Hi, we want to add a remote-control toy robot to the range for children from three up. It should look like a little robot on two tracks, with a head and arms that a child can pose. It drives with our existing 2.4 GHz handset, follows a hand held in front of it, avoids obstacles, records and repeats sounds, lights its eyes and reacts to a pat on the head. Plan for 100,000 a year. We're a toy maker with our own toolroom, moulding presses, spray and printing lines, sewing room and assembly benches. Our regular suppliers do sheet metal, springs, castings, turned parts, circuit boards, motors and batteries.

With its arms in any pose it has to stay within 160 mm wide, 140 mm long and 165 mm high, and under 350 g so a small child can carry it. It lives indoors on hard floors and thin play mats with edges up to 2 mm. I'd like at least 0.2 m/s and turning on the spot. One charge should give 45 minutes of mixed play, and it charges through USB Type-C. Each hand takes our accessories, which have a 5 mm peg and weigh up to 10 g, and the arm must stay where the child leaves it.

Children will be rough with it. Allow for 50 N leaning on the head, 30 N poking the face, 50 N on any button, 70 N pulling the front of a track outward, and 0.45 N m twisting the head. Nothing small may come off, and fingers and hair must stay out of the works. It has to pass EN 71, EN IEC 62115 and ASTM F963.

**Design reasoning**

**Tracks that don't run**

I size everything at the limit of 350 g, a weight of 3.4 N. The first question is whether the tracks are real. With 74 mm of rubber belt on the floor and a friction of 0.7, turning on the spot takes 0.7 × 3.4 × 0.074 / 4 = 0.044 N m. The sides are 116 mm apart, so each pulls 0.38 N, or 6 mN m at a 16 mm radius. If instead one rubber-tyred wheel a side does the driving and small smooth wheels carry the front, only those slide sideways: 0.25 × 1.7 × 0.0543 = 0.023 N m, or 3 mN m a side. A motor could manage either, but the belt costs current from a small cell and draws in hair and fingers. So the tracks are rigid ribbed mouldings, with six wheels hidden behind them.

The driven wheel is 32 mm across and sits towards the rear. The front idlers are 20 mm and the rear ones 15 mm. The rear idler hangs 2 mm above the floor, because it is only there to stop the robot tipping back; if it touched, it could lift the tyres off at a mat's edge. The treads clear the floor by 2.4 mm.

**Where the motors go**

A 130-size brushed motor is cheap to source in volume and strong enough. Its can is 25 mm long and its shaft 9 mm, 34 mm in all, while a pod is about 32 mm wide outside. It can't lie across a pod. Turned fore and aft it would fit, but would need a right-angle gear with its thrust. I lay the two motors back to back in a cross member between the pods, with their shafts pointing outward into the gearboxes. That leaves 32.6 mm between the cans, where the 20 mm wide cell lies, low down.

On the cell the motor runs at about 7,000 rpm. Three spur stages, 8:32, 10:36 and 10:34, make 49:1, so the wheel turns at 143 rpm and the robot does 0.24 m/s. Two stages of 7:1 would need a 56-tooth gear. At module 0.5 its pitch radius is 14 mm, and on an axle 16 mm high it would reach down to 2 mm from the floor, through the sole.

The motor gives 0.6 mN m at its best efficiency and 1.8 stalled. At 75 % through the gears that is 0.02 and 0.066 N m at the wheel, against 3 mN m for a spin and about 7 mN m for a tyre climbing a 2 mm edge (0.86 N × 7.7 mm). Stalled, the last mesh carries 0.066 / 0.0085 = 7.8 N, about 40 MPa at the root of a tooth 2.4 mm wide if it acts at the tip; acetal yields near 65. Acetal and nylon gears alternate, so that no gear runs on its own material. A resettable fuse on each motor opens at a stall.

**A pod on three lugs**

Each pod hangs on the cross member by three screwed lugs spread over 37 mm. A pull of 70 N on its nose acts 24 mm ahead of the front lug, which therefore sees 70 × 61.3 / 37.1 = 116 N. That settles much of the structure: a front lug 6 mm thick where the other two have 3 mm, a web from the front boss straight into the cross member's front wall, ribs behind the lug inside the pod, and a long rib above the gearbox to stiffen the flat inner wall.

**Holding a pose**

Stretched out, a 10 g accessory hangs 54 mm from the shoulder and the arm's own 10 g about half as far: 0.008 N m. Plain friction would hold that when new, but it fades with wear. I use a nylon wheel with 24 lobes and an acetal leaf spring, which clicks every 15 degrees. With the hub's play taken up, the leaf presses with about 2.4 N and holds about 0.014 N m, before friction. Elbow and wrist carry less, so squeezed O-rings do there.

The neck turns on plastic bearings with a greased O-ring for friction, about 0.08 N m by estimate. Three wires pass up through it, so a lug stops the head at 170 degrees each way, before they twist off. At 0.45 N m that lug takes 0.45 / 0.0134 = 34 N. One compromise remains: a raised fist meets the ear, so an arm swings right over only when the head is turned aside.

**Mouldings for 100,000 a year**

At this volume every plastic piece is injection moulded. Shells, pods and arms are ABS, mostly with 1.6 mm walls, split so that nearly every half pulls straight from its mould. A tongue 0.8 mm high aligns the seams of head, torso and pods. Most screw bosses behind the white faces are cored down to the wall, so that the faces don't sink, and the edges of long windows lean 3 degrees so that the mould halves shut without galling. Slides are kept for what needs them, such as the shoulder bores, the ears' grooves and the wheel's tyre groove.

The goggle lens, eye rings and infrared windows are polycarbonate, the wheels acetal, the tyres TPE. The drive axles are steel wire, knurled where gear and wheel are pressed on. Motors, speaker, cell, switches, screws, pins and O-rings are bought.

**Senses, supply and wires**

Two infrared emitters and a 38 kHz receiver look out through three lenses in the chest, for hands and obstacles. An opaque shroud keeps the emitters' light from the receiver. A copper foil under the crest feels a pat. A microphone sits behind the chest, a 28 mm speaker behind slots in the back, and four LEDs behind each eye ring.

Mixed play draws 0.29 A on average, driving half the time, so a 220 mAh cell lasts 0.22 / 0.29 = 0.76 h. The main board lies above the motors and carries the Type-C port and the 2.4 GHz receiver. Two leads each go to motors, speaker and cell, seven to the chest and three to the head, all in plugs on that board. The motors' and cell's leads pass notches in its edge.

**Building and opening it**

Each pod is closed as a unit and screwed to the cross member. Then come cell, chassis cover and main board, the chest with its sensors, and the head with its neck. The neck's cups press onto the chest's bosses and hold it while the leads are plugged in. The back closes last, with speaker and shoulder detents already in it, and the arms are screwed on from outside under cemented caps. For service, four screws free the back. The cell lies under the main board, so changing it also means unplugging and lifting out that board. That is slow, and it is the price of keeping the weight low.

**Against the brief**

- Size: met. About 139 mm wide and 148 mm high; at most about 125 mm long with one arm stretched forward and one back.
- Mass: met by estimate. I budgeted 240 g; adding up the pieces comes nearer 275 g, to be weighed.
- Speed: met by calculation at 3.7 V, 0.24 m/s; about 0.21 with the cell nearly empty at 3.3 V, which is too close to 0.2 to be sure of and has to be measured. Turning on the spot: met on torque.
- Mat edge of 2 mm: met by calculation driving forwards from a standstill with empty hands, missed in reverse from a standstill, otherwise to be tested. The treads clear it, but a 15 mm front idler would need a push of 0.93 of its load to climb, and with the weight shared equally the tyres grip with only about 0.7. From a standstill it would stick. So the front idlers are 20 mm, and the pods' front screws sit far into the nose to clear them. The push is √(10² − 8²) / 8 = 0.75 of their load and, with 54.3 mm between the axles, leaves 0.5 × 54.3 / (54.3 + 0.75 × 10) = 0.44 of the weight on them, so the tyres need a grip of 0.75 × 0.44 / 0.56 = 0.59; loaded hands held out in front can use up that margin, which is to be tested. In reverse, with the tyres already up on the mat, the front idlers carry 0.5 × 54.3 / (54.3 − 0.75 × 8) = 0.56 of the weight, and the tyres would need 0.75 × 0.56 / 0.44 = 0.95. Weight must move back until those idlers carry less than 0.43 of it at rest.
- 45 minutes: just reached by calculation with a new cell, with no reserve for ageing, so it needs a larger cell or a lower draw before release, and is then to be tested. Driving non-stop at full volume, I expect about 25 minutes.
- Type-C charging and the 2.4 GHz link: provided; range to be tested.
- Hand following, obstacles, sound, eyes and touch: provided, to be tested.
- 10 g on a 5 mm peg: met at the shoulder when new, 0.014 against 0.008 N m; the leaf's creep and the O-ring joints are to be tested. Acetal kept bent can lose about half its force, which would leave 0.007 before friction, so the leaf needs more preload.
- 30 N on the face: met by calculation in the lens, 17 MPa where polycarbonate yields near 60; the eye rings and posts that back it are to be tested.
- 50 N on the button: met by calculation. Its legs stop on the sensor board, which sees 58 MPa of the 300 or more that FR4 bears, with 25 N on each of its screws, about 1 MPa in the ABS round the thread.
- 0.45 N m on the head: to be tested.
- 50 N on the head: not shown yet, to be tried on first shots. Resting only on its two ends, the crest would bear about 35 N as a lasting load, so ribs in the head shells carry it along its sides and must take the other 15 N. Even with all 50 N on the four ribs, each is bent by 12.5 N × 13.5 mm = 170 N mm; over a height of 4.2 mm that puts 40 N into a ledge of 5.3 mm², or 8 MPa. How the load shares out between ribs and ends is not worked out, and must be before the tools are cut.
- 70 N on a track: not proven as a lasting load, so to be tested. A front lug 3 mm thick with one rib behind it would bear about 37 N. At 6 mm, with a 12 mm screw and a second rib, it is about 2 × 37 = 74 N, which is too near 70 to count on untried. ABS bears about twice that for a moment, so a short pull should pass. Nose and tail must be tried on first shots.
- Small parts: to be tested. Ear caps, shoulder caps and forearms are cemented; the tyres hold by their stretch alone. Fingers and hair: to be tested. Of the drive's moving parts only the wheels show, through windows in the sole.
- EN 71, EN IEC 62115 and ASTM F963: to be tested.
- 100,000 a year: met by moulding throughout; not costed.

design.py (build123d, millimetres) builds the pieces and their assembly, and ends with product, the parts list, where each made piece names the folder of its shop programs. Its other words: bodies: what moves as one, the first standing still; joins: how the copies of a body hold; joints: a tree, each at 0 in the pose drawn; stops: copies that meet at the end of a range; couples: gears, screws, belts and cables; followers: pushed along until they touch; rolls: how it runs on the floor; cables: drawn only; order: each copy with the way it comes from, and how far; show: about six seconds of the product at work; along: threaded on before the wire is fixed; bends: pressed aside as the other moves; yearly: how many are made in a year; spec: the ratings, loads, sizes and flows of such a product; drives: what moves each axis; tools: tool points with their payload. Part 1 of 4:

FILE: design.py
"""Remote-control toy robot: posable head and arms on two imitation-track pods with six hidden wheels. It looks along -y; its left side is +x."""
import math
from bisect import bisect
from functools import cache
from itertools import accumulate

from build123d import *

# ---- Common sizes ----
WALL = 1.6  # shells
DRAFT = 0.7  # degrees on bosses and ribs
SHUT_OFF = 3  # degrees on the edges of long windows, where the halves of a mould shut on each other
COVE, RIB_COVE = 0.7, 0.5  # radius of inside corners, and at the roots of thin ribs
GAP = 0.15  # between mouldings
LIP_FROM, LIP_HIGH = 0.8, 0.8  # tongue round the seams of head, torso and pods
FLANGE_FROM, FLANGE_TO = 1.68, 2.7  # depth under the skin of the inserts' flanges
GROOVE_WIDE, GROOVE_DEEP = 0.5, 0.3  # panel lines
SMALL, LARGE = 2.0, 2.6  # thread-forming screws
PILOT = {SMALL: 1.6, LARGE: 2.1}
BOSS = {SMALL: 4.2, LARGE: 5.4}
WELL = {SMALL: 4.3, LARGE: 5.4}  # room for a screw's head
WELL_WALL, WELL_FLOOR = 1.1, 1.5
PIN = 2.0  # steel pins and axles
PIN_SNUG, PIN_TIGHT = 1.98, 1.94  # pressed: a pin that is shut in between two blind holes in ABS; the knurled axle in acetal
PIN_SLIP, PIN_FREE = 2.1, 2.2  # gears, idlers and the axle in its gearbox, all greased; the axle's outer end
LEAD = 0.4  # chamfer at the mouth of seats and sockets

# ---- Bought units, from their data sheets ----
SPEAKER_D = 28  # outside diameter
SPEAKER_H = 5  # depth over all
SPEAKER_RIM = 2  # width of the gasket on the rim
SPEAKER_RIM_H = 0.6  # gasket thickness
SPEAKER_TRAY = 2.6  # basket depth, rim to floor
SPEAKER_FLOOR = 22  # diameter of the basket's floor
SPEAKER_CUP = 13.5  # magnet cup diameter
SPEAKER_VENT = 2.2  # vents in the floor
ELECTRET_MIC_D = 6  # diameter of the can
ELECTRET_MIC_H = 2.7  # height of the can, without terminals and cloth (0.2)
ELECTRET_MIC_FELT = 4.4  # diameter of the dust cloth
ELECTRET_MIC_PORT = 0.8  # sound hole under the cloth
ELECTRET_MIC_PITCH = 2.2  # between the terminals
ELECTRET_MIC_PAD = 1.3  # solder pad
ELECTRET_MIC_PAD_T = 0.2  # how far the solder stands out behind
ELECTRET_MIC_PIN_D = 0.4  # pin diameter (a capsule without pins: within the solder)
ELECTRET_MIC_PIN_L = 0.2  # how far the pins stand out behind (without pins: the solder's height)
TACT_SWITCH_W = 6  # body, both ways
TACT_SWITCH_H = 4.3  # height of the button's top over the board
TACT_SWITCH_HB = 3.5  # height of the body over the board
TACT_SWITCH_BUTTON = 3.5  # button diameter
TACT_SWITCH_RIM = 4.3  # height of the button's round part; below H if a square head for a cap stands on it
TACT_SWITCH_SQ = 0.0  # side of the square head, 0 if none
TACT_SWITCH_PX = 8  # terminals apart along x, middle of hole or pad
TACT_SWITCH_PY = 4.5  # terminals apart along y
TACT_SWITCH_LEG = 0.7  # terminal width
TACT_SWITCH_PIN = 0  # terminal length below the board's top, 0 for surface mount
TACT_SWITCH_SPAN = 9  # width over the terminals
TACT_SWITCH_TRAVEL = 0.25  # to the click

# ---- Head: x, bottom, top, reach to the front, reach to the rear, fullness ----
HEAD_HALF = ((0, 87.5, 145, 33.5, 31, 2.3), (10, 88, 145, 32.8, 30.4, 2.3), (20, 89.7, 141, 30.6, 28.5, 2.25),
             (30, 92.5, 136, 26.3, 24.8, 2.15), (37, 95.2, 131.7, 21, 20.2, 2.05), (41, 97, 129, 16.5, 16.5, 2))
HEAD_ROWS = tuple((-row[0], *row[1:]) for row in HEAD_HALF[:0:-1]) + HEAD_HALF
HEAD_SIDE = HEAD_HALF[-1][0]
TEMPLE_X, TEMPLE_LONG, TEMPLE_WIDE, TEMPLE_HIGH = 40, 6.8, 9.3, 0.6  # raised pad over each ear
TEMPLE_SCOOP = ((29, 140), (29, 135.6), (30.6, 134), (34, 131), (38, 128), (39.5, 128), (39.5, 140))  # sunk crescent round it
HEAD_SCREWS = [(s * x, z) for s in (1, -1) for x, z in ((25, 130), (25, 97.5))]
HEAD_JOINT_Y = -9  # where bosses and wells meet
EAR_Z, EAR_R, EAR_HIGH, EAR_NECK_R, EAR_RIBS = 113, 14.7, 4.3, 12.3, 28
EAR_SEAT, EAR_CAP_D, EAR_CAP_T, EAR_PEG = 4.0, 8, 1.4, 3.6
EAR_GROOVE = WALL + 0.25  # takes the head's wall
VISOR = ((0, 126.2), (12, 125.9), (22, 124.2), (30.5, 120.6), (34.6, 116.8), (35.7, 113.6), (33.8, 108.4), (27.5, 104.1), (19, 101.4), (11, 101.6), (4.8, 103.8), (2.2, 106.1), (0, 107))
VISOR_FLANGE = VISOR[:10] + ((0, 102.5),)
GOGGLE = ((0, 120.6), (4, 121), (8, 121.9), (15, 122.6), (22, 121), (27, 117.5), (28.6, 113.8), (26.5, 109.3), (20.5, 105.6), (14, 104.8), (8, 105.9), (3.6, 108.9), (0, 110))
GOGGLE_R, GOGGLE_Y = 115, -35.8  # the lens is part of a sphere
LENS_PROUD = 0.5  # the surround sweeps up from the head's skin to this far under the lens's face
LENS_STEP, LENS_T = 1.7, 2.7
EYE_X, EYE_Z, EYE_D, PUPIL_D = 14.4, 113.5, 12.8, 8
BAFFLE_Y, BAFFLE_T, EYE_BOARD_T = -21.5, 2.0, 1.0
EYE_BOARD_Y = BAFFLE_Y + BAFFLE_T + EYE_BOARD_T
EYE_PLATE = ((19, 104), (22.5, 108), (22.5, 119), (11.5, 127), (11.5, 134))  # half outline of baffle and eye board
EYE_SCREWS = [(8, 131), (-8, 131)]
EYE_LED_R, EYE_LEDS, EYE_PADS_Z, WIRE_CLAMP_Z = 5.5, 4, 108.5, 120  # four LEDs a ring overlap to an even glow
CREST_FOOT = ((0, -26.6, 134.9), (4.2, -25.9, 135.4), (7.2, -23.4, 137.3), (8.7, -18.5, 140.4), (9.9, -10.5, 143.3), (11.1, 0, 144.5),
              (9.9, 10.5, 143.1), (8.7, 17.5, 140.1), (7.2, 22, 137.1), (4.2, 24.3, 135.5), (0, 24.9, 135))  # x, y, z where it leaves the head
CREST_TOP = ((0, -19.2), (3, -18.8), (5.2, -17.2), (6.3, -14), (6.9, -8.5), (7.3, 0), (6.9, 8.5), (6.3, 13.5), (5.2, 16.4), (3, 17.8), (0, 18.2))
CREST_ROOT = ((0, -26.9), (4.3, -26.4), (7.7, -24.2), (10, -18.8), (12.3, -10.7), (14, 0), (12.3, 10.7), (10, 17.8), (7.7, 22.3), (4.3, 24.5), (0, 25.1))  # dovetails into the shells
CREST_Z = (134.3, 149.5)  # heights of the root's and the top's outline
CREST_PEAK, CREST_R, CREST_DISH_R = (-6.5, 147.4), 55, 27  # its top is a saddle: arched fore and aft, dished between the two edges
CREST_WALL = 1.5
CREST_REST_X = (12.1, 14.4, 15.4)  # inner edge of the ledge under each side of the crest, and the two faces of its web
CREST_SEAT = ((0, 134.4), (2.5, 134.5), (4.3, 135), (6, 136.1), (7.2, 138), (6, 141), (0, 142))  # x, z: the shell ends in a blunt edge before its nose
FOIL_Y, FOIL_Z, FOIL_SIZE = -6, 145.1, (9, 14)

# ---- Neck ----
NECK_FOOT_Z, NECK_SHOULDER_Z, NECK_FOOT_R, NECK_TOP_R = 75, 91.5, 16, 14.6
NECK_RING_D, NECK_CORD = 25, 1.5  # friction O-ring, greased
NECK_PAD_X, NECK_PAD_WIDE, NECK_SQUEEZE = 6.5, 2.5, 0.35  # four short pads press it with 15 N in all: 0.08 N m
NECK_RIB_Z, NECK_RIB_T, NECK_SPIGOT_R, NECK_BORE_R, NECK_FLANGE_T = 93.2, 1.5, 10.5, 9, 1.4
NECK_EAR_T, NECK_EAR_R, NECK_TURN = 2.0, 3.8, 170
NECK_CUP_DEEP, NECK_CUP_TIGHT = 3.5, 0.04  # the ears' cups are pressed onto the chest's upper bosses
NECK_PLATE = ((4, -16.6), (11.5, -12.6), (22, -1.2), (22, 1.2), (11, 19.5))  # half outline of the neck's foot
NECK_PLATE_Z, NECK_FORKS_X = (73.1, 75.3), (3, 8.5)  # its rear edge lies in the rear shell's forks
STOP_R, STOP_T, STOP_HIGH = (12.8, 14), 2, 3.8  # where the neck's lug meets the head's stop
NECK_PANEL_X, NECK_PANEL_Z = 12, 84.5
COLLAR_X, COLLAR_Y = 24.6, 21
COLLAR_RIM, COLLAR_RIM_Z = 2, 79  # a line runs this far inside the collar's edge, down to this height
COLLAR_EAR_T = 1.3

# ---- Torso: z, half width, reach to the front, reach to the rear, fullness ----
TORSO_HALF = ((9.5, 26, 23, 28, 2.6), (13, 31, 28.3, 32, 2.6), (19.5, 35, 32, 35, 2.6), (28, 36.7, 33.8, 36, 2.55), (41, 37, 34.5, 36, 2.5), (52, 39, 34.3, 36, 2.35),
              (62, 40, 32.3, 35, 2.25), (70, 39.3, 28.7, 33.5, 2.2), (76, 36.5, 23, 31, 2.15), (80, 31, 16, 28, 2.1), (85, 16, 7.5, 17, 2))
TORSO_ROWS = tuple((z, -wide, wide, *rest) for z, wide, *rest in TORSO_HALF)
BACK_ROWS = tuple((z, -wide, wide, rear, rear, 2.9) for z, wide, _, rear, _ in TORSO_HALF)  # the back is squarer than the chest
BIB = ((0, 45.2), (4.6, 45.6), (7.4, 48.7), (8.5, 57), (10.6, 63), (14.2, 68.2), (20, 74.7), (23.6, 79.5), (24.4, 84), (22, 91), (0, 95))
PLATEAU = ((7.8, 75.7), (10.3, 73), (14.6, 66.8), (14.6, 44))
PLATEAU_HIGH = 0.6
LOUVRE_PATCH = ((14, 67.4, 0.8), (15.7, 72.5, 6), (14.6, 78.2, 0.8), (10, 77.6, 0.8), (11.3, 73, 6))
LOUVRES, LOUVRE_Z, LOUVRE_PITCH, LOUVRE_DEEP = 8, 70.4, 0.9, 0.45
CHEST_LINES = (((0, 33.7), (13, 34), (19.5, 35.8), (21.8, 42.5), (22.3, 53), (24.3, 62.6), (28.3, 69.5), (32.6, 75), (36, 80), (30, 92), (0, 98)),
               ((0, 27.8), (15, 27.9), (23, 30), (25.8, 37), (26.6, 54), (28.6, 64.3), (32.2, 69.8), (35.5, 74.4), (39, 79), (33, 95), (0, 102)))
BACK_LINES_Z = 60  # the lines end here on the back
SHOULDER_LINE = ((35.2, 46), (35.6, 57), (36.5, 65), (37.8, 71), (39.5, 75))
BUTTON_Z, BUTTON_D, BUTTON_Y = 53.3, 10.5, -35.8
BUTTON_SEAT_Y, BUTTON_PLAY, BUTTON_STROKE, BUTTON_PAD = -29.8, 0.1, 1.1, (3, 2)  # a rubber pad takes up the stroke that the switch doesn't
BUTTON_RELIEF = (7, 0.7)  # side and depth of the pocket that clears the switch's corners when the button tilts
MIC_Z, MIC_HOLE = 68.5, 2
MIC_SEAT_Y, MIC_SLEEVE_D, MIC_SQUEEZE = -25.6, 7.4, 0.2
MIC_BACK_Y = MIC_SEAT_Y + ELECTRET_MIC_H
SENSOR_Z, SENSOR_PITCH, SENSOR_D, SENSOR_Y = 39.6, 10.2, 8, -34.4
SENSOR_SEAT_Y, SENSOR_BOARD_Y, SENSOR_BOARD_T = -31.4, -24.5, 1.2
SENSOR_FLANGE_D, SENSOR_FLANGE_T = 9, 1
SHROUD_CELL, SHROUD_WALL, SHROUD_WINDOW = (9, 8.8), 1.2, 6.4  # an opaque cell for each emitter and for the receiver
SENSOR_BOARD_X, SENSOR_BOARD_Z, SENSOR_PADS_Z = 19, (34, 62), 59.8
SENSOR_SCREWS = [(15.5, 51), (-15.5, 51)]
BIB_POSTS = [(8.5, 59.5), (-8.5, 59.5)]
UPPER_SCREWS = [(27.5, 74.3), (-27.5, 74.3)]  # through the neck's ears
LOWER_SCREWS = [(26, 31), (-26, 31)]  # through the cross member's lugs
CHEST_SCREWS = [(x, z + 7.5) for x, z in LOWER_SCREWS]  # hold the chest on those lugs while the back is open
SPEAKER_Z, SPEAKER_Y = 54, 31.2
SPEAKER_SLOTS = ((-8, 13), (-4, 19), (0, 21), (4, 19), (8, 13))  # height, length
CLAMP_X, CLAMP_Y, CLAMP_T, CLAMP_FOAM = 19.3, 25.2, 1.5, 1.5  # the foam is squeezed by a third
CLAMP_RIB_Z, CLAMP_RIB_HIGH, CLAMP_HORN_HIGH = 58, 5.5, 14.2  # the rib's two horns stand behind the detent wheels

# ---- Cross member, cell and main board ----
TUB_X, TUB_FRONT, TUB_REAR, TUB_WALL, TUB_TOP = 37.45, -16.5, 25.5, 1.5, 25
TUB_END_X, TUB_END_Y, TUB_END_Z, TUB_END_CHIN_Z = 28.8, -20.8, 13.5, 8.5  # each end stands forward, beside its pod, and meets the cover at this height
TUB_BELLY = ((23.5, 4.6), (28.5, 3))  # its floor steps down at each end
TUB_CHIN = (5, 3.5)  # length and height of the bevel on the floor's front edge
TUB_FLOOR, TUB_LUG_T, TUB_LUG_WIDE = 1.3, 1.8, 7
TUB_WEB_Y = TUB_FRONT + TUB_LUG_T + 0.4  # rear face of the web between the front wall and the pod's front boss
HOOD_T = 1.2  # the cover lies on the cross member's rim
HOOD = ((TUB_END_Y + 0.3, 22.8, 3.8), (-15.4, 23.8, 1.6), (-11, TUB_TOP + HOOD_T, 3))  # y, z, radius: its round nose, and the rise over the motor
HOOD_X, HOOD_BAR_Y = 30.3, 15.5  # a bar under the main board ties the two hoods
LEDGE_X, LEDGE_OUT, LEDGE_T, CATCH_X = 14, 2.6, 1.5, 9  # the rear shell's two ribs pass under this ledge
CELL_W, CELL_L, CELL_T, CELL_Y, TAPE_T = 20, 32, 5, -11.4, 0.8  # pouch cell 502030
BOARD_Z, BOARD_T, BOARD_X, BOARD_FRONT, BOARD_REAR = 26.9, 1.2, 21, -23, 32.4
BOARD_SCREWS, BOARD_POST_D = [(16.5, 19), (-16.5, 19)], 4  # they clamp the chassis cover too
USB_X, USB_Y, USB_W, USB_H, USB_L = -5.5, 29.6, 8.94, 3.26, 7.35  # USB Type-C receptacle
PORT_X, PORT_HIGH, PORT_Y, PORT_T = 13, 8.4, 33.6, 1.0  # sunk panel for the slider and a Type-C plug's body
SWITCH_X, SWITCH_Y, SWITCH_TRAVEL = 8, 30, 2
CHARGE_LED_X, CHARGE_WINDOW = 1.3, 1.6  # red while the cell charges, blinking when it runs low
SOCKET_PITCH, SOCKET_W, SOCKET_H = 2, 4.5, 6  # PH series
SOCKETS = {"cell": (2, 17.5, 10, 90), "speaker": (2, -17.5, 10, 270), "left motor": (2, 17.5, -3, 90), "right motor": (2, -17.5, -3, 270),
           "chest": (7, -9.5, -18.5, 0), "head": (3, 4.5, -18.5, 0)}  # pins, x, y, turn
WIRE = 0.8
NOTCH_X, NOTCH_Y = 18, (1, 6)  # the leads of motors and cell pass the board's edge here

# ---- Arms ----
SHOULDER_X, SHOULDER_Y, SHOULDER_Z, BALL_R, STUB_D = 48.5, 8.5, 62, 8.3, 9.8
BALL_STEP = ((-3.2, 7.7), (-3.7, 6.6), (-6.4, 5))  # x and radius: the ball steps down to its stub
BALL_RIM, BALL_RIM_TILT = 5.3, 6  # it ends in a rim this far under its centre, lower on the outer side
SHOULDER_BOSS_X, SHOULDER_BOSS_D = 41, 12
SHOULDER_PAD_X, HUB_D, KEY, KEY_LONG, KEY_FLOOR_T = 35.2, 8, 6, 4.5, 2.2
DETENT_R, DETENT_LOBE, DETENT_DEEP, DETENT_WIDE, DETENTS = 7.5, 1.9, 0.6, 7.4, 24
LEAF_WIDE, LEAF_T, LEAF_ROOT_Z, LEAF_SEAT, LEAF_NOSE, LEAF_PRELOAD = 7, 1.8, 43, 4, 1.45, 0.7
UPPER_ARM, LIMB_R, ELBOW_R, ELBOW_FLARE = 14.8, 5, 6.8, 2.5  # the round limb flares into the elbow's ball
EYE_T, EYE_CORING = 3, (3.5, 5.2)  # the ball's middle slice, this thick each way, is the limb's eye; its sides are the forearm's cheeks
UPPER_ARM_ANGLE = {1: 45, -1: 60}  # degrees forward of plumb, left and right: one detent apart
FOREARM_X, FOREARM_LONG, FOREARM_WALL = 46.5, 25, 1.5
FOREARM_RISE = {1: 4, -1: 14}  # degrees above level, left and right
FOREARM_ROWS = ((-FOREARM_LONG, -9.5, 9.5, 7.7, 10.3, 2.1), (-19, -10, 10, 7.7, 11.7, 2.1), (-12, -9.4, 9.4, 7, 12.6, 2.1), (-5, -7.7, 7.7, 5.6, 10.5, 2.2), (1, -5.9, 5.9, 4.2, 8.2, 2.2))
ELBOW_TURN, ELBOW_BORE, ELBOW_SOCKET = 80, 4.55, 0.6  # the eye turns on a screwed boss that ties the two cheeks
DOWEL_Y, DOWEL_D, DOWEL_LONG = -15, 4, 4.5  # between the forearm's halves
ELBOW_RING_D, ELBOW_CORD, ELBOW_RING_GAP = 4.5, 1, 0.78  # friction O-ring
WRIST_RING_D, WRIST_CORD, WRIST_RING_GAP = 4, 1, 0.8  # friction O-ring
WRIST_D, WRIST_FLANGE_D, WRIST_FLANGE_T = 5.6, 8.4, 1.2
FIST_BACK, FIST_SOCKET_Y, FIST_SOCKET_D, PALM_R = -3.5, -14, 5, 9
FIST_RIBS, FIST_GRIP_D = 3, 4.85  # crush ribs that keep an accessory's peg
FINGER_PITCH, FINGER_T, FINGER_TIPS = 4.5, 5, (-21.2, -22, -21.8, -21)
KNUCKLE_Y, KNUCKLE_DEEP = -17.8, 0.8
FIST_INNER, FIST_OUTER, THUMB_X = -7, 7.6, -9.6

# ---- Pods: corners of the side outline as y, z, radius ----
POD = ((-42.5, 18, 3.2), (-38, 4.5, 3.2), (57, 4.5, 6), (66.5, 16, 5), (44.5, 40.3, 3.2), (-11.5, 40.3, 3.2), (-28, 30.6, 40))
POD_BOTTOM, POD_TOP, POD_INNER_X, POD_SEAM_X, POD_EDGE = 4.5, 40.3, 37.5, 55.5, 2.4
POD_FLANK = ((68, POD_BOTTOM), (70, 15), (67.6, POD_TOP))  # x, z of the outer face
POD_VENTS = (((-8.4, 33), (-23.5, 21.4)), ((-5.8, 30), (-18, 21.4)), ((-3.7, 27), (-12.6, 21.4)), ((-2.2, 24.4), (-6.8, 21.4)))
POD_RECESS = ((5, 26.2, 1), (39, 26.2, 1.5), (35.5, 32.3, 2), (10, 32.3, 2))
POD_LINE = ((-35, 28.5), (-26, 19.6), (4.7, 19.2), (6.5, 17), (31, 17), (33, 18.8), (66, 18.8))
POD_UPPER_LINE = ((7.5, 20.8), (30, 20.8), (33, 18.8))
POD_NOTCH = ((-11.6, 3), (39.5, 3), (35.4, 9, 1), (-8.2, 9, 1))
BAND = ((66.7, 2.4), (68, 8.85))  # x, z of the black side wall that fills the notch
POD_SCREWS = [(-36.6, 16.4), (55, 19.5), (42.5, 32)]  # all clear of the torso
POD_WELL_WALL = (0.9, WELL_WALL, WELL_WALL)  # the front well lies between the nose and the idler
POD_JOINT_X, POD_BOSS_D, POD_SOCKET = 57, 4, 1.5  # the outer half's bosses enter sockets on the inner half's wells
POD_SOCKET_PLAY = (0.1, 0.6, 0.6)  # the front socket and the tongue locate the halves; the far ones leave room for shrinkage
LUG_X, LUG_T = 33.4, (6, 3, 3)
LUGS = ((-16.8, TUB_END_Z, 4.7), (13.2, 10, 6.2), (20.3, 19.5, 6.2))  # y, z and width of the pod's three fixings to the cross member
BULKHEAD_X, BULKHEAD_Y, LUG_RIBS_Z = 48, -15.6, (15, 18)  # ribs behind the front lug
STRINGER_Z, STRINGER_T, STRINGER_X = 29.5, 0.9, (52, 42)  # a rib above the gearbox, deepest at the front lug, stiffens the flat inner wall
FLANK_RIB_X, FLANK_RIB_Z = 60.5, 35.4  # a rib above the wheel stiffens the outer half between nose and tail
SLEEVE_ROOM, SLEEVE_RIM = 1.34, 1.1  # the hole for the motor's sleeve, from the can, and the raised rim round it
TRACK_X = (41, 65)  # sole and top panel
PANEL_Y, PANEL_Z, PANEL_T, PANEL_RIBS = (-10.4, 42.9), 38.8, 1.2, 13
SOLE = ((-40.6, 13.9), (-37.7, 6), (-34.4, 3.6), (55.5, 3.6), (58.7, 6), (64.2, 13.9))
SOLE_T, SOLE_SIDE_Z, TREAD_HIGH = 1.2, 7.6, 1.2  # the treads clear the floor by 2.4
TREAD_Y, TREAD_PITCH, TREADS = -33.1, 4.1, 22
NOSE_RIBS, NOSE_RIB_DROOP = ((-40.1, 12.5), (-38.7, 8.8), (-36.8, 5.3)), 15  # y, z of their roots; degrees
TAIL_RIBS = ((63.2, 12.5), (60.6, 8.8), (57.8, 5.3))
SOLE_HOOKS_Y, HOOK_WIDE, HOOK_OUT, HOOK_Z, HOOK_PLAY = (-17.7, 44), 3, 1.2, 6.35, 0.1  # the front hooks lie between ribs
WINDOW_ROOM = ((1.1, 1.1), (0.85, 0.6), (0.5, 1.3))  # ahead of and behind the tyre, which grows on its rim, the front idler, and the rear one, where the sole rises

# ---- Drives, in the gearbox's frame: origin on the motor's face, z along its shaft, x toward the axle ----
MOTOR_X, MOTOR_Y = 41.3, -3
MOTOR_D, MOTOR_FLATS, MOTOR_LONG, MOTOR_BOSS, MOTOR_SHAFT_LONG = 20.1, 15.1, 25, 6.1, 9  # 130 motor
MOTOR_STOPS, MOTOR_STOP_Z = 9.2, 12.5  # pitch and top of the two ribs that bear on its end cap: they end under the rear bearing, which is up to 10 across
MODULE, SHIFT, BACKLASH, TIP_RELIEF = 0.5, 0.4, 0.08, 0.05  # contact ratio 1.27 to 1.38, and over 1.1 with the bores' play
STAGES = ((8, 32), (10, 36), (10, 34))  # 49:1
SHAFTS = tuple(accumulate(MODULE * (a + b) / 2 for a, b in STAGES))
GEAR_PLANES = ((7.1, 9.2), (4.5, 6.6), (1.6, 4.0))
CASE_X, CASE_HALF, CASE_T, CASE_WALL, CASE_HIGH, SLEEVE_LONG = (-11.4, 44), 10.9, 1.3, 1.0, 9.7, 11.5
GEAR_PIN, GEAR_PINS = 10, ((SHAFTS[0], 0.9), (SHAFTS[1], -1))  # length; place and foot
CASE_SCREWS = [(-7.5, 0), (40.8, 7.7)]
WHEEL_D, RIM_D, WHEEL_FROM, WHEEL_WIDE, AXLE_LONG = 32, 28.4, 13.1, 7, 24
TYRE_STRETCH, TYRE_FROM, TYRE_TO = 0.3, 0.9, 6  # on the radius; between the rim's bead and its flange
IDLER_D, IDLER_X, IDLER_WIDE, IDLER_PIN = (20, 15), 51.5, 5, 16  # diameters: front, rear
IDLERS = ((-24.8, IDLER_D[0] / 2), (49.5, IDLER_D[1] / 2 + 2))  # y, z; the rear one only stops the robot tipping back, so the tyres keep their load at a 2 mm edge either way
AXLE_Z, AXLE_Y = WHEEL_D / 2, MOTOR_Y + SHAFTS[-1]

AXES = {"x": Vector(1, 0, 0), "y": Vector(0, 1, 0), "z": Vector(0, 0, 1)}
CUT, COMMON = Mode.SUBTRACT, Mode.INTERSECT
UP = (Align.CENTER, Align.CENTER, Align.MIN)


# ---- Moulded features. Across x lie (y, z), across y lie (x, z), across z lie (x, y) ----
def spot(axis, s, u, v):
    return Vector({"x": (s, u, v), "y": (u, s, v), "z": (u, v, s)}[axis])


def slope(length, draft=DRAFT):
    return abs(length) * math.tan(math.radians(draft))


def box(xs, ys, zs):
    return Solid.make_box(*(abs(b - a) for a, b in (xs, ys, zs)), Plane((min(xs), min(ys), min(zs))))


def beside(axis, start, end):
    """All that lies between two planes."""
    return box(*((start, end) if k == axis else (-200, 200) for k in "xyz"))


def rod(axis, at, start, end, d, draft=0.0):
    """A round feature of diameter d at its start; it widens toward its end by the draft."""
    plane = Plane(spot(axis, start, *at), z_dir=AXES[axis] * (end - start))
    if not draft:
        return Solid.make_cylinder(d / 2, abs(end - start), plane)
    return Solid.make_cone(d / 2, d / 2 + slope(end - start, draft), abs(end - start), plane)


def corners(axis, s, points, grow=0.0):
    """A closed outline through corners (u, v) or (u, v, radius), moved outward by grow."""
    flat = [Vector(p[0], p[1]) for p in points]
    turn = math.copysign(1, sum(a.cross(b).Z for a, b in zip(flat, flat[1:] + flat[:1])))
    place = lambda p: spot(axis, s, p.X, p.Y)
    ends, edges = [], []
    for k, p in enumerate(flat):
        a, b = (p - flat[k - 1]).normalized(), (flat[(k + 1) % len(flat)] - p).normalized()
        p = p + Vector(a.Y + b.Y, -a.X - b.X) * (turn * grow / (1 + a.dot(b)))
        if len(points[k]) > 2:
            r, half = max(points[k][2] + grow * math.copysign(1, turn * a.cross(b).Z), 0.3), math.acos(a.dot(b)) / 2
            ends.append((p - a * (r * math.tan(half)), p + (b - a).normalized() * (r / math.cos(half) - r), p + b * (r * math.tan(half))))
        else:
            ends.append((p,))
    for here, ahead in zip(ends, ends[1:] + ends[:1]):
        edges += [Edge.make_three_point_arc(*map(place, here))] if len(here) > 1 else []
        edges.append(Edge.make_line(place(here[-1]), place(ahead[0])))
    return Wire(edges)


def curve(axis, s, half, grow=0.0):
    """A smooth closed outline from its half on the plus side, moved outward by grow; a point's third size lifts it along the axis."""
    points = (*half, *((-u, *rest) for u, *rest in half[-2:0:-1]))
    flat, levels = [Vector(*p[:2]) for p in points], [s + sum(p[2:]) for p in points]
    turn = math.copysign(1, sum(a.cross(b).Z for a, b in zip(flat, flat[1:] + flat[:1])))
    ways = [(b - a).normalized() for a, b in zip(flat, flat[1:] + flat[:1])]
    moved = [p + Vector(a.Y + b.Y, -a.X - b.X).normalized() * (turn * grow) for p, a, b in zip(flat, ways[-1:] + ways, ways)]
    steps = [0, *accumulate((b - a).length ** 0.7 for a, b in zip(flat, flat[1:] + flat[:1]))]
    return Wire([Edge.make_spline([spot(axis, level, p.X, p.Y) for level, p in zip(levels, moved)], periodic=True, parameters=steps)])


def prism(axis, points, start, end, grow=0.0, draft=0.0, outline=corners):
    """An outline at start, drawn out to end; it widens on the way by the draft."""
    first = outline(axis, start, points, grow)
    if not draft:
        return Solid.extrude(Face(first), AXES[axis] * (end - start))
    return Solid.make_loft([first, outline(axis, end, points, grow + slope(end - start, draft))], ruled=True)


def rect(us, vs, *radius):
    return [(u, v, *radius) for u, v in ((us[0], vs[0]), (us[1], vs[0]), (us[1], vs[1]), (us[0], vs[1]))]


def around(middle, size):
    return middle - size / 2, middle + size / 2


def rib(axis, us, vs, start, end, draft=DRAFT):
    return prism(axis, rect(us, vs), start, end, draft=draft)


def tapered(axis, us, vs, at, start, end):
    """A lug that has its size where its screw passes, and widens from start to end."""
    return prism(axis, rect(us, vs), start, end, -slope(at - start, 0.55), 0.55)


def both_sides(half):
    return [*half, *((-u, *rest) for u, *rest in half[::-1])]


def strip(points, width):
    """The outline of a band of even width along a line of points."""
    flat = [Vector(*p) for p in points]
    ways = [(b - a).normalized() for a, b in zip(flat, flat[1:])]
    sides = [Vector(a.Y + b.Y, -a.X - b.X) * (width / 2 / (1 + a.dot(b))) for a, b in zip(ways[:1] + ways, ways + ways[-1:])]
    return [(q.X, q.Y) for q in (*(p + n for p, n in zip(flat, sides)), *(p - n for p, n in zip(flat[::-1], sides[::-1])))]


def oval(foot, long, wide, high):
    return Solid.extrude(Face(Wire([Edge.make_ellipse(long, wide, Plane(foot))])), (0, 0, high))


def turned(points):
    """A section (radius, z) revolved about z."""
    return Solid.revolve(Face(corners("y", 0, points)), 360, Axis.Z)


def boss(axis, at, face, root, screw=SMALL):
    return rod(axis, at, face, root, BOSS[screw], DRAFT)


def pilot(axis, at, face, floor, screw=SMALL):
    """The cored hole for a thread-forming screw, with its lead-in."""
    r, deep = PILOT[screw] / 2, abs(floor - face)
    hole = turned([(0, -0.01), (r + 0.3, -0.01), (r, 0.3), (r - slope(deep, 0.55), deep), (0, deep)])
    return hole.moved(Plane(spot(axis, face, *at), z_dir=AXES[axis] * (floor - face)).location)


def seat(axis, at, face, floor, d, draft=0.55, lead=LEAD):
    """A bore of diameter d at its floor, with draft and a lead-in."""
    deep = abs(floor - face)
    r = d / 2 + slope(deep - lead, draft)
    hole = turned([(0, -0.01), (r + lead, -0.01), (r, lead), (d / 2, deep), (0, deep)])
    return hole.moved(Plane(spot(axis, face, *at), z_dir=AXES[axis] * (floor - face)).location)


def well_tube(axis, at, face, mouth, screw=SMALL, wall=WELL_WALL):
    return rod(axis, at, face, mouth, WELL[screw] + 2 * wall, DRAFT)


def well_bore(axis, at, face, mouth, screw=SMALL):
    """The deep seat of a screw's head, and the hole for its shank."""
    r, deep = WELL[screw] / 2, abs(mouth - face)
    hole = turned([(0, -0.01), (screw / 2 + 0.15, -0.01), (screw / 2 + 0.15, WELL_FLOOR), (r, WELL_FLOOR), (r + slope(deep), deep), (0, deep)])
    return hole.moved(Plane(spot(axis, face, *at), z_dir=AXES[axis] * (mouth - face)).location)


# ---- Sculpted bodies ----
def blend(xs, ys):
    """A smooth curve through the points that never overshoots them."""
    rates = [(b - a) / (q - p) for a, b, p, q in zip(ys, ys[1:], xs, xs[1:])]
    slopes = [rates[0], *(2 * p * q / (p + q) if p * q > 0 else 0 for p, q in zip(rates, rates[1:])), rates[-1]]

    def value(x):
        k = min(max(bisect(xs, x) - 1, 0), len(xs) - 2)
        h = xs[k + 1] - xs[k]
        t = (x - xs[k]) / h
        return (1 + 2 * t) * (1 - t) ** 2 * ys[k] + t * (1 - t) ** 2 * h * slopes[k] + t * t * (3 - 2 * t) * ys[k + 1] + t * t * (t - 1) * h * slopes[k + 1]
    return value


@cache
def stations(rows, depth, count):
    """Rows at even steps along a body that lies depth under the given one."""
    along = [r[0] for r in rows]
    curves = [blend(along, [r[i] for r in rows]) for i in range(1, 6)]
    turns = [math.radians(a) for a in range(-88, 89, 4)]
    pick = max if depth < 0 else min

    def sunk(curve, s, way):
        return way * pick(way * curve(min(max(s + depth * math.sin(t), along[0]), along[-1])) - depth * math.cos(t) for t in turns)
    first, last = along[0] + depth, along[-1] - depth
    row = lambda s: (s, sunk(curves[0], s, -1), *(sunk(c, s, 1) for c in curves[1:4]), curves[4](s))
    fine = [row(first + (last - first) * k / 300) for k in range(301)]
    run = [0, *accumulate(math.hypot(b[0] - a[0], max(abs(v - u) for u, v in zip(a[1:5], b[1:5]))) for a, b in zip(fine, fine[1:]))]
    place = blend(run, [r[0] for r in fine])
    return [row(place(run[-1] * k / (count - 1))) for k in range(count)]


def half_section(place, low, high, reach, power, past):
    """Half a superellipse that leans in from the parting line by the draft."""
    mid, half = (low + high) / 2, (high - low) / 2
    lean = math.tan(math.radians(2)) * abs(reach)
    turns = [k * math.pi / 400 for k in range(401)]
    rise = [abs(math.sin(t)) ** (2 / power) if 0 < k < 400 else 0 for k, t in enumerate(turns)]
    fine = [(mid + (half - lean * r) * math.copysign(abs(math.cos(t)) ** (2 / power), math.cos(t)), past + (reach - past) * r) for t, r in zip(turns, rise)]
    run = [0, *accumulate(map(math.dist, fine, fine[1:]))]
    spots = [(bisect(run, s := run[-1] * k / 12) - 1, s) for k in range(1, 12)]
    points = [place(*fine[0]), *(place(*(a + (b - a) * (s - run[i]) / (run[i + 1] - run[i]) for a, b in zip(fine[i], fine[i + 1]))) for i, s in spots), place(*fine[-1])]
    ways = [(place(-lean, way * reach) - place(0, 0)).normalized() * (run[-1] / 12) for way in (1, -1)]
    return Wire([Edge.make_spline(points, ways, parameters=list(range(13)), scale=False), Edge.make_line(points[-1], points[0])])


@cache
def skin(rows, axes, side, depth=0.0, count=25):
    """The half of a body on one side of its parting plane, or what lies depth under its surface; it runs a little past that plane.
    Rows: (along, from, to, reach on the minus side, reach on the plus side, fullness); axes: along, across, pull."""
    a, u, v = (AXES[k] for k in axes)
    past = -side * (0.3 + 0.1 * depth)
    leans = (side * slope(1), *[0] * (count - 2), -side * slope(1))  # the flat ends have draft too
    return Solid.make_loft([half_section(lambda p, q: a * (s + lean * q) + u * p + v * q, low, high, plus if side > 0 else -minus, power, past)
                            for lean, (s, low, high, minus, plus, power) in zip(leans, stations(rows, depth, count))])


def head(side, depth=0.0):
    return skin(HEAD_ROWS, "xzy", side, depth, 21)


def torso(side, depth=0.0):
    return skin(TORSO_ROWS if side < 0 else BACK_ROWS, "zxy", side, depth, 27)


def forearm(side, depth=0.0):
    return skin(FOREARM_ROWS, "yzx", side, depth, 11)


def seam(rows, axes, depth, start, end):
    """The outline of a body in its parting plane, depth under the surface, drawn out along the pull."""
    a, u, v = (AXES[k] for k in axes)
    low, high = ([a * row[0] + u * row[k] + v * start for row in stations(rows, depth, 41)] for k in (1, 2))
    edges = [Edge.make_spline(low), Edge.make_line(low[-1], high[-1]), Edge.make_spline(high[::-1]), Edge.make_line(high[0], low[0])]
    return Solid.extrude(Face(Wire(edges)), v * (end - start))


def tongue(rows, axes):
    return seam(rows, axes, LIP_FROM + 0.05, 0, LIP_HIGH) - seam(rows, axes, WALL - 0.04, -1, 2 * LIP_HIGH)


def rebate(rows, axes):
    return seam(rows, axes, LIP_FROM - 0.05, -1, LIP_HIGH + 0.1)


def inside(body, features):
    """Bosses, ribs or their holes, ended at a body that lies under the skin."""
    return [solid for feature in features for solid in (feature & body).solids()]


# ---- Head ----
def goggle(depth):
    """The lens's sphere, depth under its face."""
    return Solid.make_sphere(GOGGLE_R - depth, Plane((0, GOGGLE_Y + GOGGLE_R, EYE_Z), x_dir=(0, 1, 0), z_dir=(0, 0, 1)))


def visor_window(grow):
    return prism("y", VISOR, -38, -12, grow - 0.15, DRAFT, curve)


def crest_flanks(depth, past=0.0):
    outlines = (CREST_Z[0] - past, CREST_ROOT), (0, CREST_FOOT), (CREST_Z[1], CREST_TOP)
    return Solid.make_loft([curve("z", z, half, -depth) for z, half in outlines], ruled=True)


def head_openings(grow=0.0):
    """Seats of ears, neck and crest: half in each shell."""
    return [*(rod("x", (0, EAR_Z), s * (HEAD_SIDE - 2), s * (HEAD_SIDE + 2), 2 * (EAR_NECK_R + GAP + grow)) for s in (1, -1)),
            rod("z", (0, 0), 85, NECK_RIB_Z - 0.3, 2 * (NECK_TOP_R + grow) + 1.2), crest_flanks(-0.1 - grow, 0.02 + grow)]


def neck_pad(side, x):
    """Under the neck bearing; its ramp rides up onto the O-ring as the shell is closed."""
    low, high, ring, half = NECK_SHOULDER_Z + NECK_CORD - NECK_SQUEEZE, NECK_RIB_Z + 0.3, NECK_RING_D / 2, NECK_PAD_WIDE / 2
    pad = prism("y", [(x - half - 1.4, high), (x - half, low), (x + half, low), (x + half + 1.4, high)], side * 4, side * 26, -slope(ring - 4, 0.55), 0.55)
    return pad - turned([(0, low - 1), (ring + 2, low - 1), (ring - 1.6, high - 0.1), (ring - 1.6, high + 1), (0, high + 1)])


def crest_rests(side, s):
    """Under one side of the crest: a ledge, and a web that ties it to the head's top."""
    (edge, inner, outer), top = CREST_REST_X, CREST_Z[0] - 0.02
    ledge = rib("y", sorted((s * edge, s * (outer - 0.3))), (top - 1.6, top + 1), side, side * 30, 0.5) - beside("z", top, 160)
    return ledge, rib("y", sorted((s * inner, s * outer)), (top - 1, 160), side, side * 30, 0.5)


def head_shell(side):
    """What both shells share: skin, temples, seam and neck bearing."""
    with BuildPart() as shell:
        add(head(side))
        add([prism("y", [(s * x, z) for x, z in TEMPLE_SCOOP], side * 30, -side) - head(side, GROOVE_DEEP) for s in (1, -1)], mode=CUT)
        temples = [oval((s * TEMPLE_X, 0, EAR_Z + 12), TEMPLE_LONG, TEMPLE_WIDE, 20) & beside("x", 0, s * (HEAD_SIDE - 0.5)) for s in (1, -1)]
        add(inside(head(side, -TEMPLE_HIGH), temples))
        add(head(side, WALL), mode=CUT)
        add(beside("y", 0, -side * 5), mode=CUT)
        add(tongue(HEAD_ROWS, "xzy") if side < 0 else rebate(HEAD_ROWS, "xzy"), mode=Mode.ADD if side < 0 else CUT)
        add(head_openings(), mode=CUT)
        bearing = rib("y", around(0, 33), (NECK_RIB_Z + 0.1, NECK_RIB_Z + NECK_RIB_T - 0.1), 0, side * 26, 0.5)
        add(inside(head(side, WALL / 2), [bearing - rod("z", (0, 0), 90, 100, 2 * NECK_SPIGOT_R + 0.4), *(neck_pad(side, s * NECK_PAD_X) for s in (1, -1))]))
        add(inside(head(side, WALL / 2), [*crest_rests(side, 1), *crest_rests(side, -1)]))
    return shell.part


def make_head_front():
    with BuildPart() as shell:
        add(head_shell(-1))
        add(inside(head(-1, WALL / 2), [boss("y", at, HEAD_JOINT_Y, -35) for at in HEAD_SCREWS] + [boss("y", at, BAFFLE_Y, -35) for at in EYE_SCREWS]))
        add(inside(head(-1, WALL), [pilot("y", at, HEAD_JOINT_Y, -30) for at in HEAD_SCREWS]), mode=CUT)  # cored down to the wall, so that the face doesn't sink
        add([pilot("y", at, BAFFLE_Y, BAFFLE_Y - 6.2) for at in EYE_SCREWS], mode=CUT)
        add([visor_window(0), prism("y", CREST_SEAT, -20, -30, outline=curve)], mode=CUT)
    return shell.part


def make_head_rear():
    top = NECK_RIB_Z + NECK_RIB_T
    with BuildPart() as shell:
        add(head_shell(1))
        posts = [rib("y", around(s * EYE_X, wide), around(EYE_Z, high), EYE_BOARD_Y + 0.05, 35, 0.5) for s in (1, -1) for wide, high in ((4.2, 1), (1, 4.2))]  # back the eye board
        add([feature - (beside("y", 2, 40) - head(1, WALL / 2)) for feature in posts + [well_tube("y", at, HEAD_JOINT_Y, 35) for at in HEAD_SCREWS]])
        stop = [rib("y", around(0, STOP_T), (top - 0.5, top + STOP_HIGH), STOP_R[0], STOP_R[1] + 1), rib("y", around(0, 2 * STOP_T), (top - 0.6, top + STOP_HIGH + 0.1), STOP_R[1] + 0.4, 30)]
        add(inside(head(1, WALL / 2), stop))  # the neck's lug meets this
        add([well_bore("y", at, HEAD_JOINT_Y, 35) for at in HEAD_SCREWS], mode=CUT)
    return shell.part


def crest_body(depth):
    """The crest's outside, or what lies depth under it."""
    y, z = CREST_PEAK
    saddle = Solid.make_torus(CREST_R + CREST_DISH_R, CREST_DISH_R + depth, Plane((0, y, z - CREST_R), x_dir=(0, 0, -1), z_dir=(1, 0, 0)))
    return crest_flanks(depth, depth / 10) - saddle


def make_crest():
    outside, room = (body.fillet(r, body.faces().filter_by(GeomType.TORUS).edges()) for body, r in ((crest_body(0), 0.5), (crest_body(CREST_WALL), COVE)))
    with BuildPart() as crest:
        add(outside)
        add(room, mode=CUT)
        add(prism("z", rect(around(0, FOIL_SIZE[0] + 0.4), around(FOIL_Y, FOIL_SIZE[1] + 0.4)), FOIL_Z, FOIL_Z + 1.3, draft=10))  # flat for the touch foil
    return crest.part


def make_ear():
    bore, groove = EAR_NECK_R - 1.3, -EAR_GROOVE
    with BuildPart() as ear:
        with BuildSketch(Plane.XZ):
            Polygon((EAR_R, 0), (EAR_R - 0.4, 1.6), (12, EAR_HIGH), (10.9, EAR_HIGH), (10.4, 3), (4.3, EAR_SEAT - 0.4), (4, EAR_SEAT), (EAR_PEG / 2 + 0.3, EAR_SEAT), (EAR_PEG / 2, EAR_SEAT - 0.3),
                    (EAR_PEG / 2, 1), (3, 1), (3.1, 2.3), (bore - 1, 1.7), (bore - 0.1, 0.8), (bore, groove - 1.1), (EAR_NECK_R + 1.3, groove - 1.1),
                    (EAR_NECK_R + 1.3, groove), (EAR_NECK_R, groove), (EAR_NECK_R, 0), align=None)
        revolve(axis=Axis.Z)
        vane = prism("z", [(4.2, -0.3), (10.7, -0.6), (10.7, 0.6), (4.2, 0.3)], 2.6, 5) & turned([(0, 2), (11, 2), (11, 3.5), (0, EAR_SEAT + 0.3)])
        with PolarLocations(0, EAR_RIBS):
            add(vane)
    return ear.part


def make_ear_cap():
    with BuildPart() as cap:
        Cylinder(EAR_CAP_D / 2, EAR_CAP_T, align=UP)
        fillet(cap.edges().sort_by(Axis.Z)[-1], 0.5)
        add(rod("z", (0, 0), 0, -2.9, EAR_PEG - 0.06))
        chamfer(cap.edges().sort_by(Axis.Z)[0], 0.3)
    return cap.part


def draped(half, body):
    """An outline across y, laid onto the front of a body."""
    return [(x, z, min(point.Y for point, _ in body.find_intersection_points(Axis((x + 0.01, 0, z), (0, -1, 0))))) for x, z in half]


def make_visor_surround():
    outlines = (-12, VISOR, 0.3), (0.4, draped(VISOR, head(-1)), 0.2), (0, draped(GOGGLE, goggle(0)), 0.6), (-38, GOGGLE, 0.5)
    sweep = Solid.make_loft([curve("y", *outline) for outline in outlines], ruled=True)
    with BuildPart() as surround:
        add(sweep & visor_window(-GAP))
        add(goggle(LENS_PROUD), mode=COMMON)
        add(head(-1, FLANGE_FROM) & prism("y", VISOR_FLANGE, -38, -12, 1.2, DRAFT, curve))
        add(head(-1, FLANGE_TO), mode=CUT)
        add(prism("y", GOGGLE, -38, -12, 0, DRAFT, curve), mode=CUT)
        add(prism("y", GOGGLE, -38, -12, 0.6, DRAFT, curve) & goggle(LENS_STEP - 0.05), mode=CUT)
    return surround.part


def make_goggle_lens():
    with BuildPart() as lens:
        add(prism("y", GOGGLE, -38, -26, -0.1, DRAFT, curve) & goggle(0))
        add(prism("y", GOGGLE, -38, -26, 0.45, DRAFT, curve) & goggle(LENS_STEP))
        add(goggle(LENS_T), mode=CUT)
        add([rod("y", (s * EYE_X, EYE_Z), -38, -26, EYE_D + 0.1, DRAFT) for s in (1, -1)], mode=CUT)
    return lens.part

def make_eye_light_guide():
    with BuildPart() as guide:
        for s in (1, -1):
            add(rod("y", (s * EYE_X, EYE_Z), -38, BAFFLE_Y, EYE_D - 0.1, DRAFT) & goggle(0))
            add(rod("y", (s * EYE_X, EYE_Z), -38, BAFFLE_Y, EYE_D + 1.2, DRAFT) & goggle(LENS_T + 0.03))
        add(box(around(0, 2 * EYE_X), (BAFFLE_Y - 2.6, BAFFLE_Y), around(EYE_Z + 1.5, 4)))  # bridge
        add([rod("y", (s * EYE_X, EYE_Z), -38, BAFFLE_Y + 1, PUPIL_D, DRAFT) for s in (1, -1)], mode=CUT)
    return guide.part


EYE_LAMPS = [(s * EYE_X + EYE_LED_R * math.sin(math.radians(turn)), EYE_Z + EYE_LED_R * math.cos(math.radians(turn)), turn)
             for s in (1, -1) for turn in range(0, 360, 360 // EYE_LEDS)]  # x, z and bearing of each LED


def make_light_baffle():
    back = BAFFLE_Y + BAFFLE_T
    with BuildPart() as baffle:
        add(prism("y", both_sides([(*p, 1.5) for p in EYE_PLATE[:3]] + [EYE_PLATE[3], (*EYE_PLATE[4], 1.5)]), BAFFLE_Y, back))
        add([rod("y", (s * EYE_X, EYE_Z), -38, back, PUPIL_D - 0.2, DRAFT) & goggle(0) for s in (1, -1)])  # pupils
        add([rod("y", (s * EYE_X, EYE_Z), -38, back + 1, PUPIL_D - 2.8, DRAFT) & goggle(1.4) for s in (1, -1)], mode=CUT)
        window = prism("y", rect(around(0, 4.4), around(0, 2.4), 0.5), BAFFLE_Y - 0.01, back + 1)
        add([window.moved(Pos(x, 0, z) * Rot(0, turn, 0)) for x, z, turn in EYE_LAMPS], mode=CUT)  # LED windows
        add(prism("y", rect(around(0, 12), (EYE_PADS_Z - 2, EYE_PADS_Z + 10.5), 1), BAFFLE_Y - 1, back + 1), mode=CUT)  # room for resistors and solder
        add([rod("y", at, BAFFLE_Y - 1, back + 1, SMALL + 0.3) for at in EYE_SCREWS], mode=CUT)
    return baffle.part


EYE_BOARD = [(-x, z - EYE_Z) for x, z in both_sides(EYE_PLATE)]
EYE_BOARD_HOLES = [(x, z - EYE_Z) for x, z in EYE_SCREWS]


def bare_board(outline, holes, thickness):
    with BuildPart() as board:
        add(prism("z", outline, 0, thickness))
        with Locations(*holes):
            Hole((SMALL + 0.2) / 2)
    return board.part


def make_eye_board():
    return bare_board(EYE_BOARD, EYE_BOARD_HOLES, EYE_BOARD_T)


NECK_TOP = NECK_RIB_Z + NECK_RIB_T + 0.05 + NECK_FLANGE_T
NECK_LUG = STOP_R[0] * math.sin(math.radians(180 - NECK_TURN) - math.atan(STOP_T / 2 / STOP_R[0]))  # half the width that the turn leaves for the lug


def neck_body(depth=0.0):
    return rod("z", (0, 0), NECK_FOOT_Z, NECK_SHOULDER_Z, 2 * (NECK_FOOT_R - depth), -math.degrees(math.atan((NECK_FOOT_R - NECK_TOP_R) / (NECK_SHOULDER_Z - NECK_FOOT_Z))))


def neck_bore():
    return rod("z", (0, 0), NECK_SHOULDER_Z - 2, NECK_TOP + STOP_HIGH, 2 * NECK_BORE_R, -1)


def neck_plate_layer(grow=0.0):
    """The thickness of the neck's foot, drafted both ways from the seam."""
    (low, high), rear = NECK_PLATE_Z, NECK_PLATE[-1][1] + 0.4
    lean = slope(rear, 0.55)
    return prism("x", [(-rear, low + lean), (0, low), (rear, low + lean), (rear, high - lean), (0, high), (-rear, high - lean)], -25, 25, grow)


def make_neck():
    ring, bore, under, lean = NECK_RING_D / 2, NECK_BORE_R, NECK_TOP - NECK_FLANGE_T, 0.1
    with BuildPart() as neck:
        with BuildSketch(Plane.XZ):
            Polygon((NECK_FOOT_R, NECK_FOOT_Z + lean), (NECK_TOP_R, NECK_SHOULDER_Z - lean), (ring, NECK_SHOULDER_Z + lean / 2), (ring, NECK_SHOULDER_Z + NECK_CORD / 2), (NECK_SPIGOT_R, NECK_RIB_Z - 0.2),
                    (NECK_SPIGOT_R, under - lean / 2), (ring - 0.2, under + lean / 2), (ring - 0.2, NECK_TOP - 0.4), (ring - 0.5, NECK_TOP - 2 * lean), (bore - 0.3, NECK_TOP), (bore - 0.3, NECK_SHOULDER_Z - 1.2),
                    (NECK_TOP_R - WALL, NECK_SHOULDER_Z - 1.6), (NECK_FOOT_R - WALL, NECK_FOOT_Z), align=None)
        revolve(axis=Axis.Z)
        panel = rect(around(0, 2 * NECK_PANEL_X), (60, NECK_PANEL_Z), 2)
        add(prism("y", panel, -20, -5, GROOVE_WIDE / 2) - prism("y", panel, -21, -4, -GROOVE_WIDE / 2) - neck_body(GROOVE_DEEP), mode=CUT)
        lug = both_sides([(NECK_LUG - 0.02, -STOP_R[1]), (NECK_LUG + 0.01, 0.4 - ring), (3.4, 0.9 - ring), (3.5, 1.5 - bore)])  # ends the head's turn
        add(prism("z", lug, under, under + 5) & rib("y", (-5, 5), (under + 0.2, under + STOP_HIGH - 0.1), -15, -5))
        add(prism("z", both_sides(NECK_PLATE), 70, 80) & neck_plate_layer())
        add([neck_bore(), rod("z", (0, 0), NECK_PLATE_Z[1] + 0.1, 70, 2 * (NECK_FOOT_R - WALL) + 0.04, 1)], mode=CUT)
        for x, z in UPPER_SCREWS:
            s = math.copysign(1, x)
            add(prism("y", [(s * (NECK_FOOT_R - 1.3), NECK_FOOT_Z + 6.3), (s * (NECK_FOOT_R - 1.3), z - NECK_EAR_R, 2), (x + s * NECK_EAR_R, z - NECK_EAR_R, 3.6), (x + s * NECK_EAR_R, z + 3.4, 3.2)], -NECK_EAR_T / 2, NECK_EAR_T / 2))
            face, grip = -NECK_EAR_T / 2, BOSS[LARGE] - NECK_CUP_TIGHT
            add(rod("y", (x, z), face - NECK_CUP_DEEP, face + 0.1, grip + 2, DRAFT) - seat("y", (x, z), face - NECK_CUP_DEEP, face, grip, DRAFT, 0.3))
            add(rod("y", (x, z), -2, 2, LARGE + 0.3), mode=CUT)
    return neck.part


# ---- Torso ----
def bib_window(grow):
    return prism("y", BIB, -38, 2, grow - 0.1, DRAFT, curve)


def collar_window(grow):
    return oval((0, 0, NECK_FOOT_Z + 3), COLLAR_X + grow, COLLAR_Y + grow, 12)


def neck_hole(grow=0.0):
    return rod("z", (0, 0), NECK_FOOT_Z - 3, 90, 2 * (NECK_FOOT_R + grow) + 0.8, -4.5)


def hood(depth=0.0, lean=0.0):
    """All that lies under the chassis cover's outside, from depth on; its top may rise toward the rear."""
    rear = TUB_REAR + 20
    return prism("x", [(TUB_END_Y - 0.1, -5), *HOOD, (rear, HOOD[-1][1] + slope(rear - HOOD[-1][0], lean)), (rear, -5)], -60, 60, -depth)


def tub_notch(side, grow=0.0):
    """Where the cross member and its cover pass through a shell."""
    def cut(xs, top, y, draft):
        return prism("y", rect(xs, (-4, top)), y + side * grow, -side * 2, grow, draft)
    if side > 0:
        return cut((-45, 45), TUB_TOP + HOOD_T + GAP, TUB_REAR + GAP, SHUT_OFF)
    ends = [cut((s * (TUB_END_X - GAP), s * 55), 40, TUB_END_Y - 1, SHUT_OFF) & hood(-GAP - grow, SHUT_OFF) for s in (1, -1)]
    return cut((-HOOD_X, HOOD_X), TUB_TOP + 0.1, TUB_FRONT - 0.05, DRAFT).fuse(*ends).clean()


def panel_lines(side):
    """The two lines round the chest and the one round each shoulder."""
    bands = [prism("y", line, side * 40, -side, GROOVE_WIDE / 2, outline=curve) - prism("y", line, side * 41, -side * 2, -GROOVE_WIDE / 2, outline=curve) for line in CHEST_LINES]
    bands += [prism("y", strip([(s * x, z) for x, z in SHOULDER_LINE], GROOVE_WIDE * 0.6), side * 40, -side) for s in (1, -1)]
    if side > 0:
        bands = [band - beside("z", 0, BACK_LINES_Z) for band in bands]
    return [band - torso(side, GROOVE_DEEP) for band in bands]


def torso_shell(side, bosses=()):
    with BuildPart() as shell:
        add(torso(side))
        add(torso(side, WALL) - bosses, mode=CUT)
        add(beside("y", 0, -side * 5), mode=CUT)
        for line in panel_lines(side):
            add(line, mode=CUT)
        add(tongue(TORSO_ROWS, "zxy") if side < 0 else rebate(TORSO_ROWS, "zxy"), mode=Mode.ADD if side < 0 else CUT)
        add(tub_notch(side), mode=CUT)
    return shell.part


SENSORS = [(k * SENSOR_PITCH, SENSOR_Z) for k in (-1, 0, 1)]


def make_torso_front():
    pad = prism("y", rect(around(0, 2 * SENSOR_PITCH + 10), around(SENSOR_Z, 10), 4.8), SENSOR_SEAT_Y, -36)
    screws = [*((at, -NECK_EAR_T / 2, LARGE) for at in UPPER_SCREWS), *((at, TUB_FRONT, LARGE) for at in LOWER_SCREWS),
              *((at, TUB_FRONT, SMALL) for at in CHEST_SCREWS), *((at, SENSOR_BOARD_Y, SMALL) for at in SENSOR_SCREWS)]
    with BuildPart() as shell:
        add(torso_shell(-1, [pad, *(boss("y", at, face, -36, screw) - pilot("y", at, face, -37, screw) for at, face, screw in screws)]))  # cored down to the wall
        add([bib_window(0), *(rod("y", at, -36, -30, SENSOR_D + 0.15, DRAFT) for at in SENSORS)], mode=CUT)
    return shell.part


DETENT_X = SHOULDER_PAD_X - 0.1 - DETENT_WIDE / 2
LEAF_Y = SHOULDER_Y - DETENT_R + DETENT_DEEP / 2 + LEAF_PRELOAD - LEAF_NOSE  # the leaf's rear face
REAR_WELLS = [(at, NECK_EAR_T / 2 + COLLAR_EAR_T) for at in UPPER_SCREWS] + [(at, TUB_FRONT + TUB_LUG_T) for at in LOWER_SCREWS]
BOARD_TOP = BOARD_Z + BOARD_T
PORT_Z = BOARD_TOP + USB_H / 2


def port_panel(grow):
    return prism("y", rect((-PORT_X, PORT_X), around(PORT_Z, PORT_HIGH), 2.5), PORT_Y - grow, 40, grow, 1)
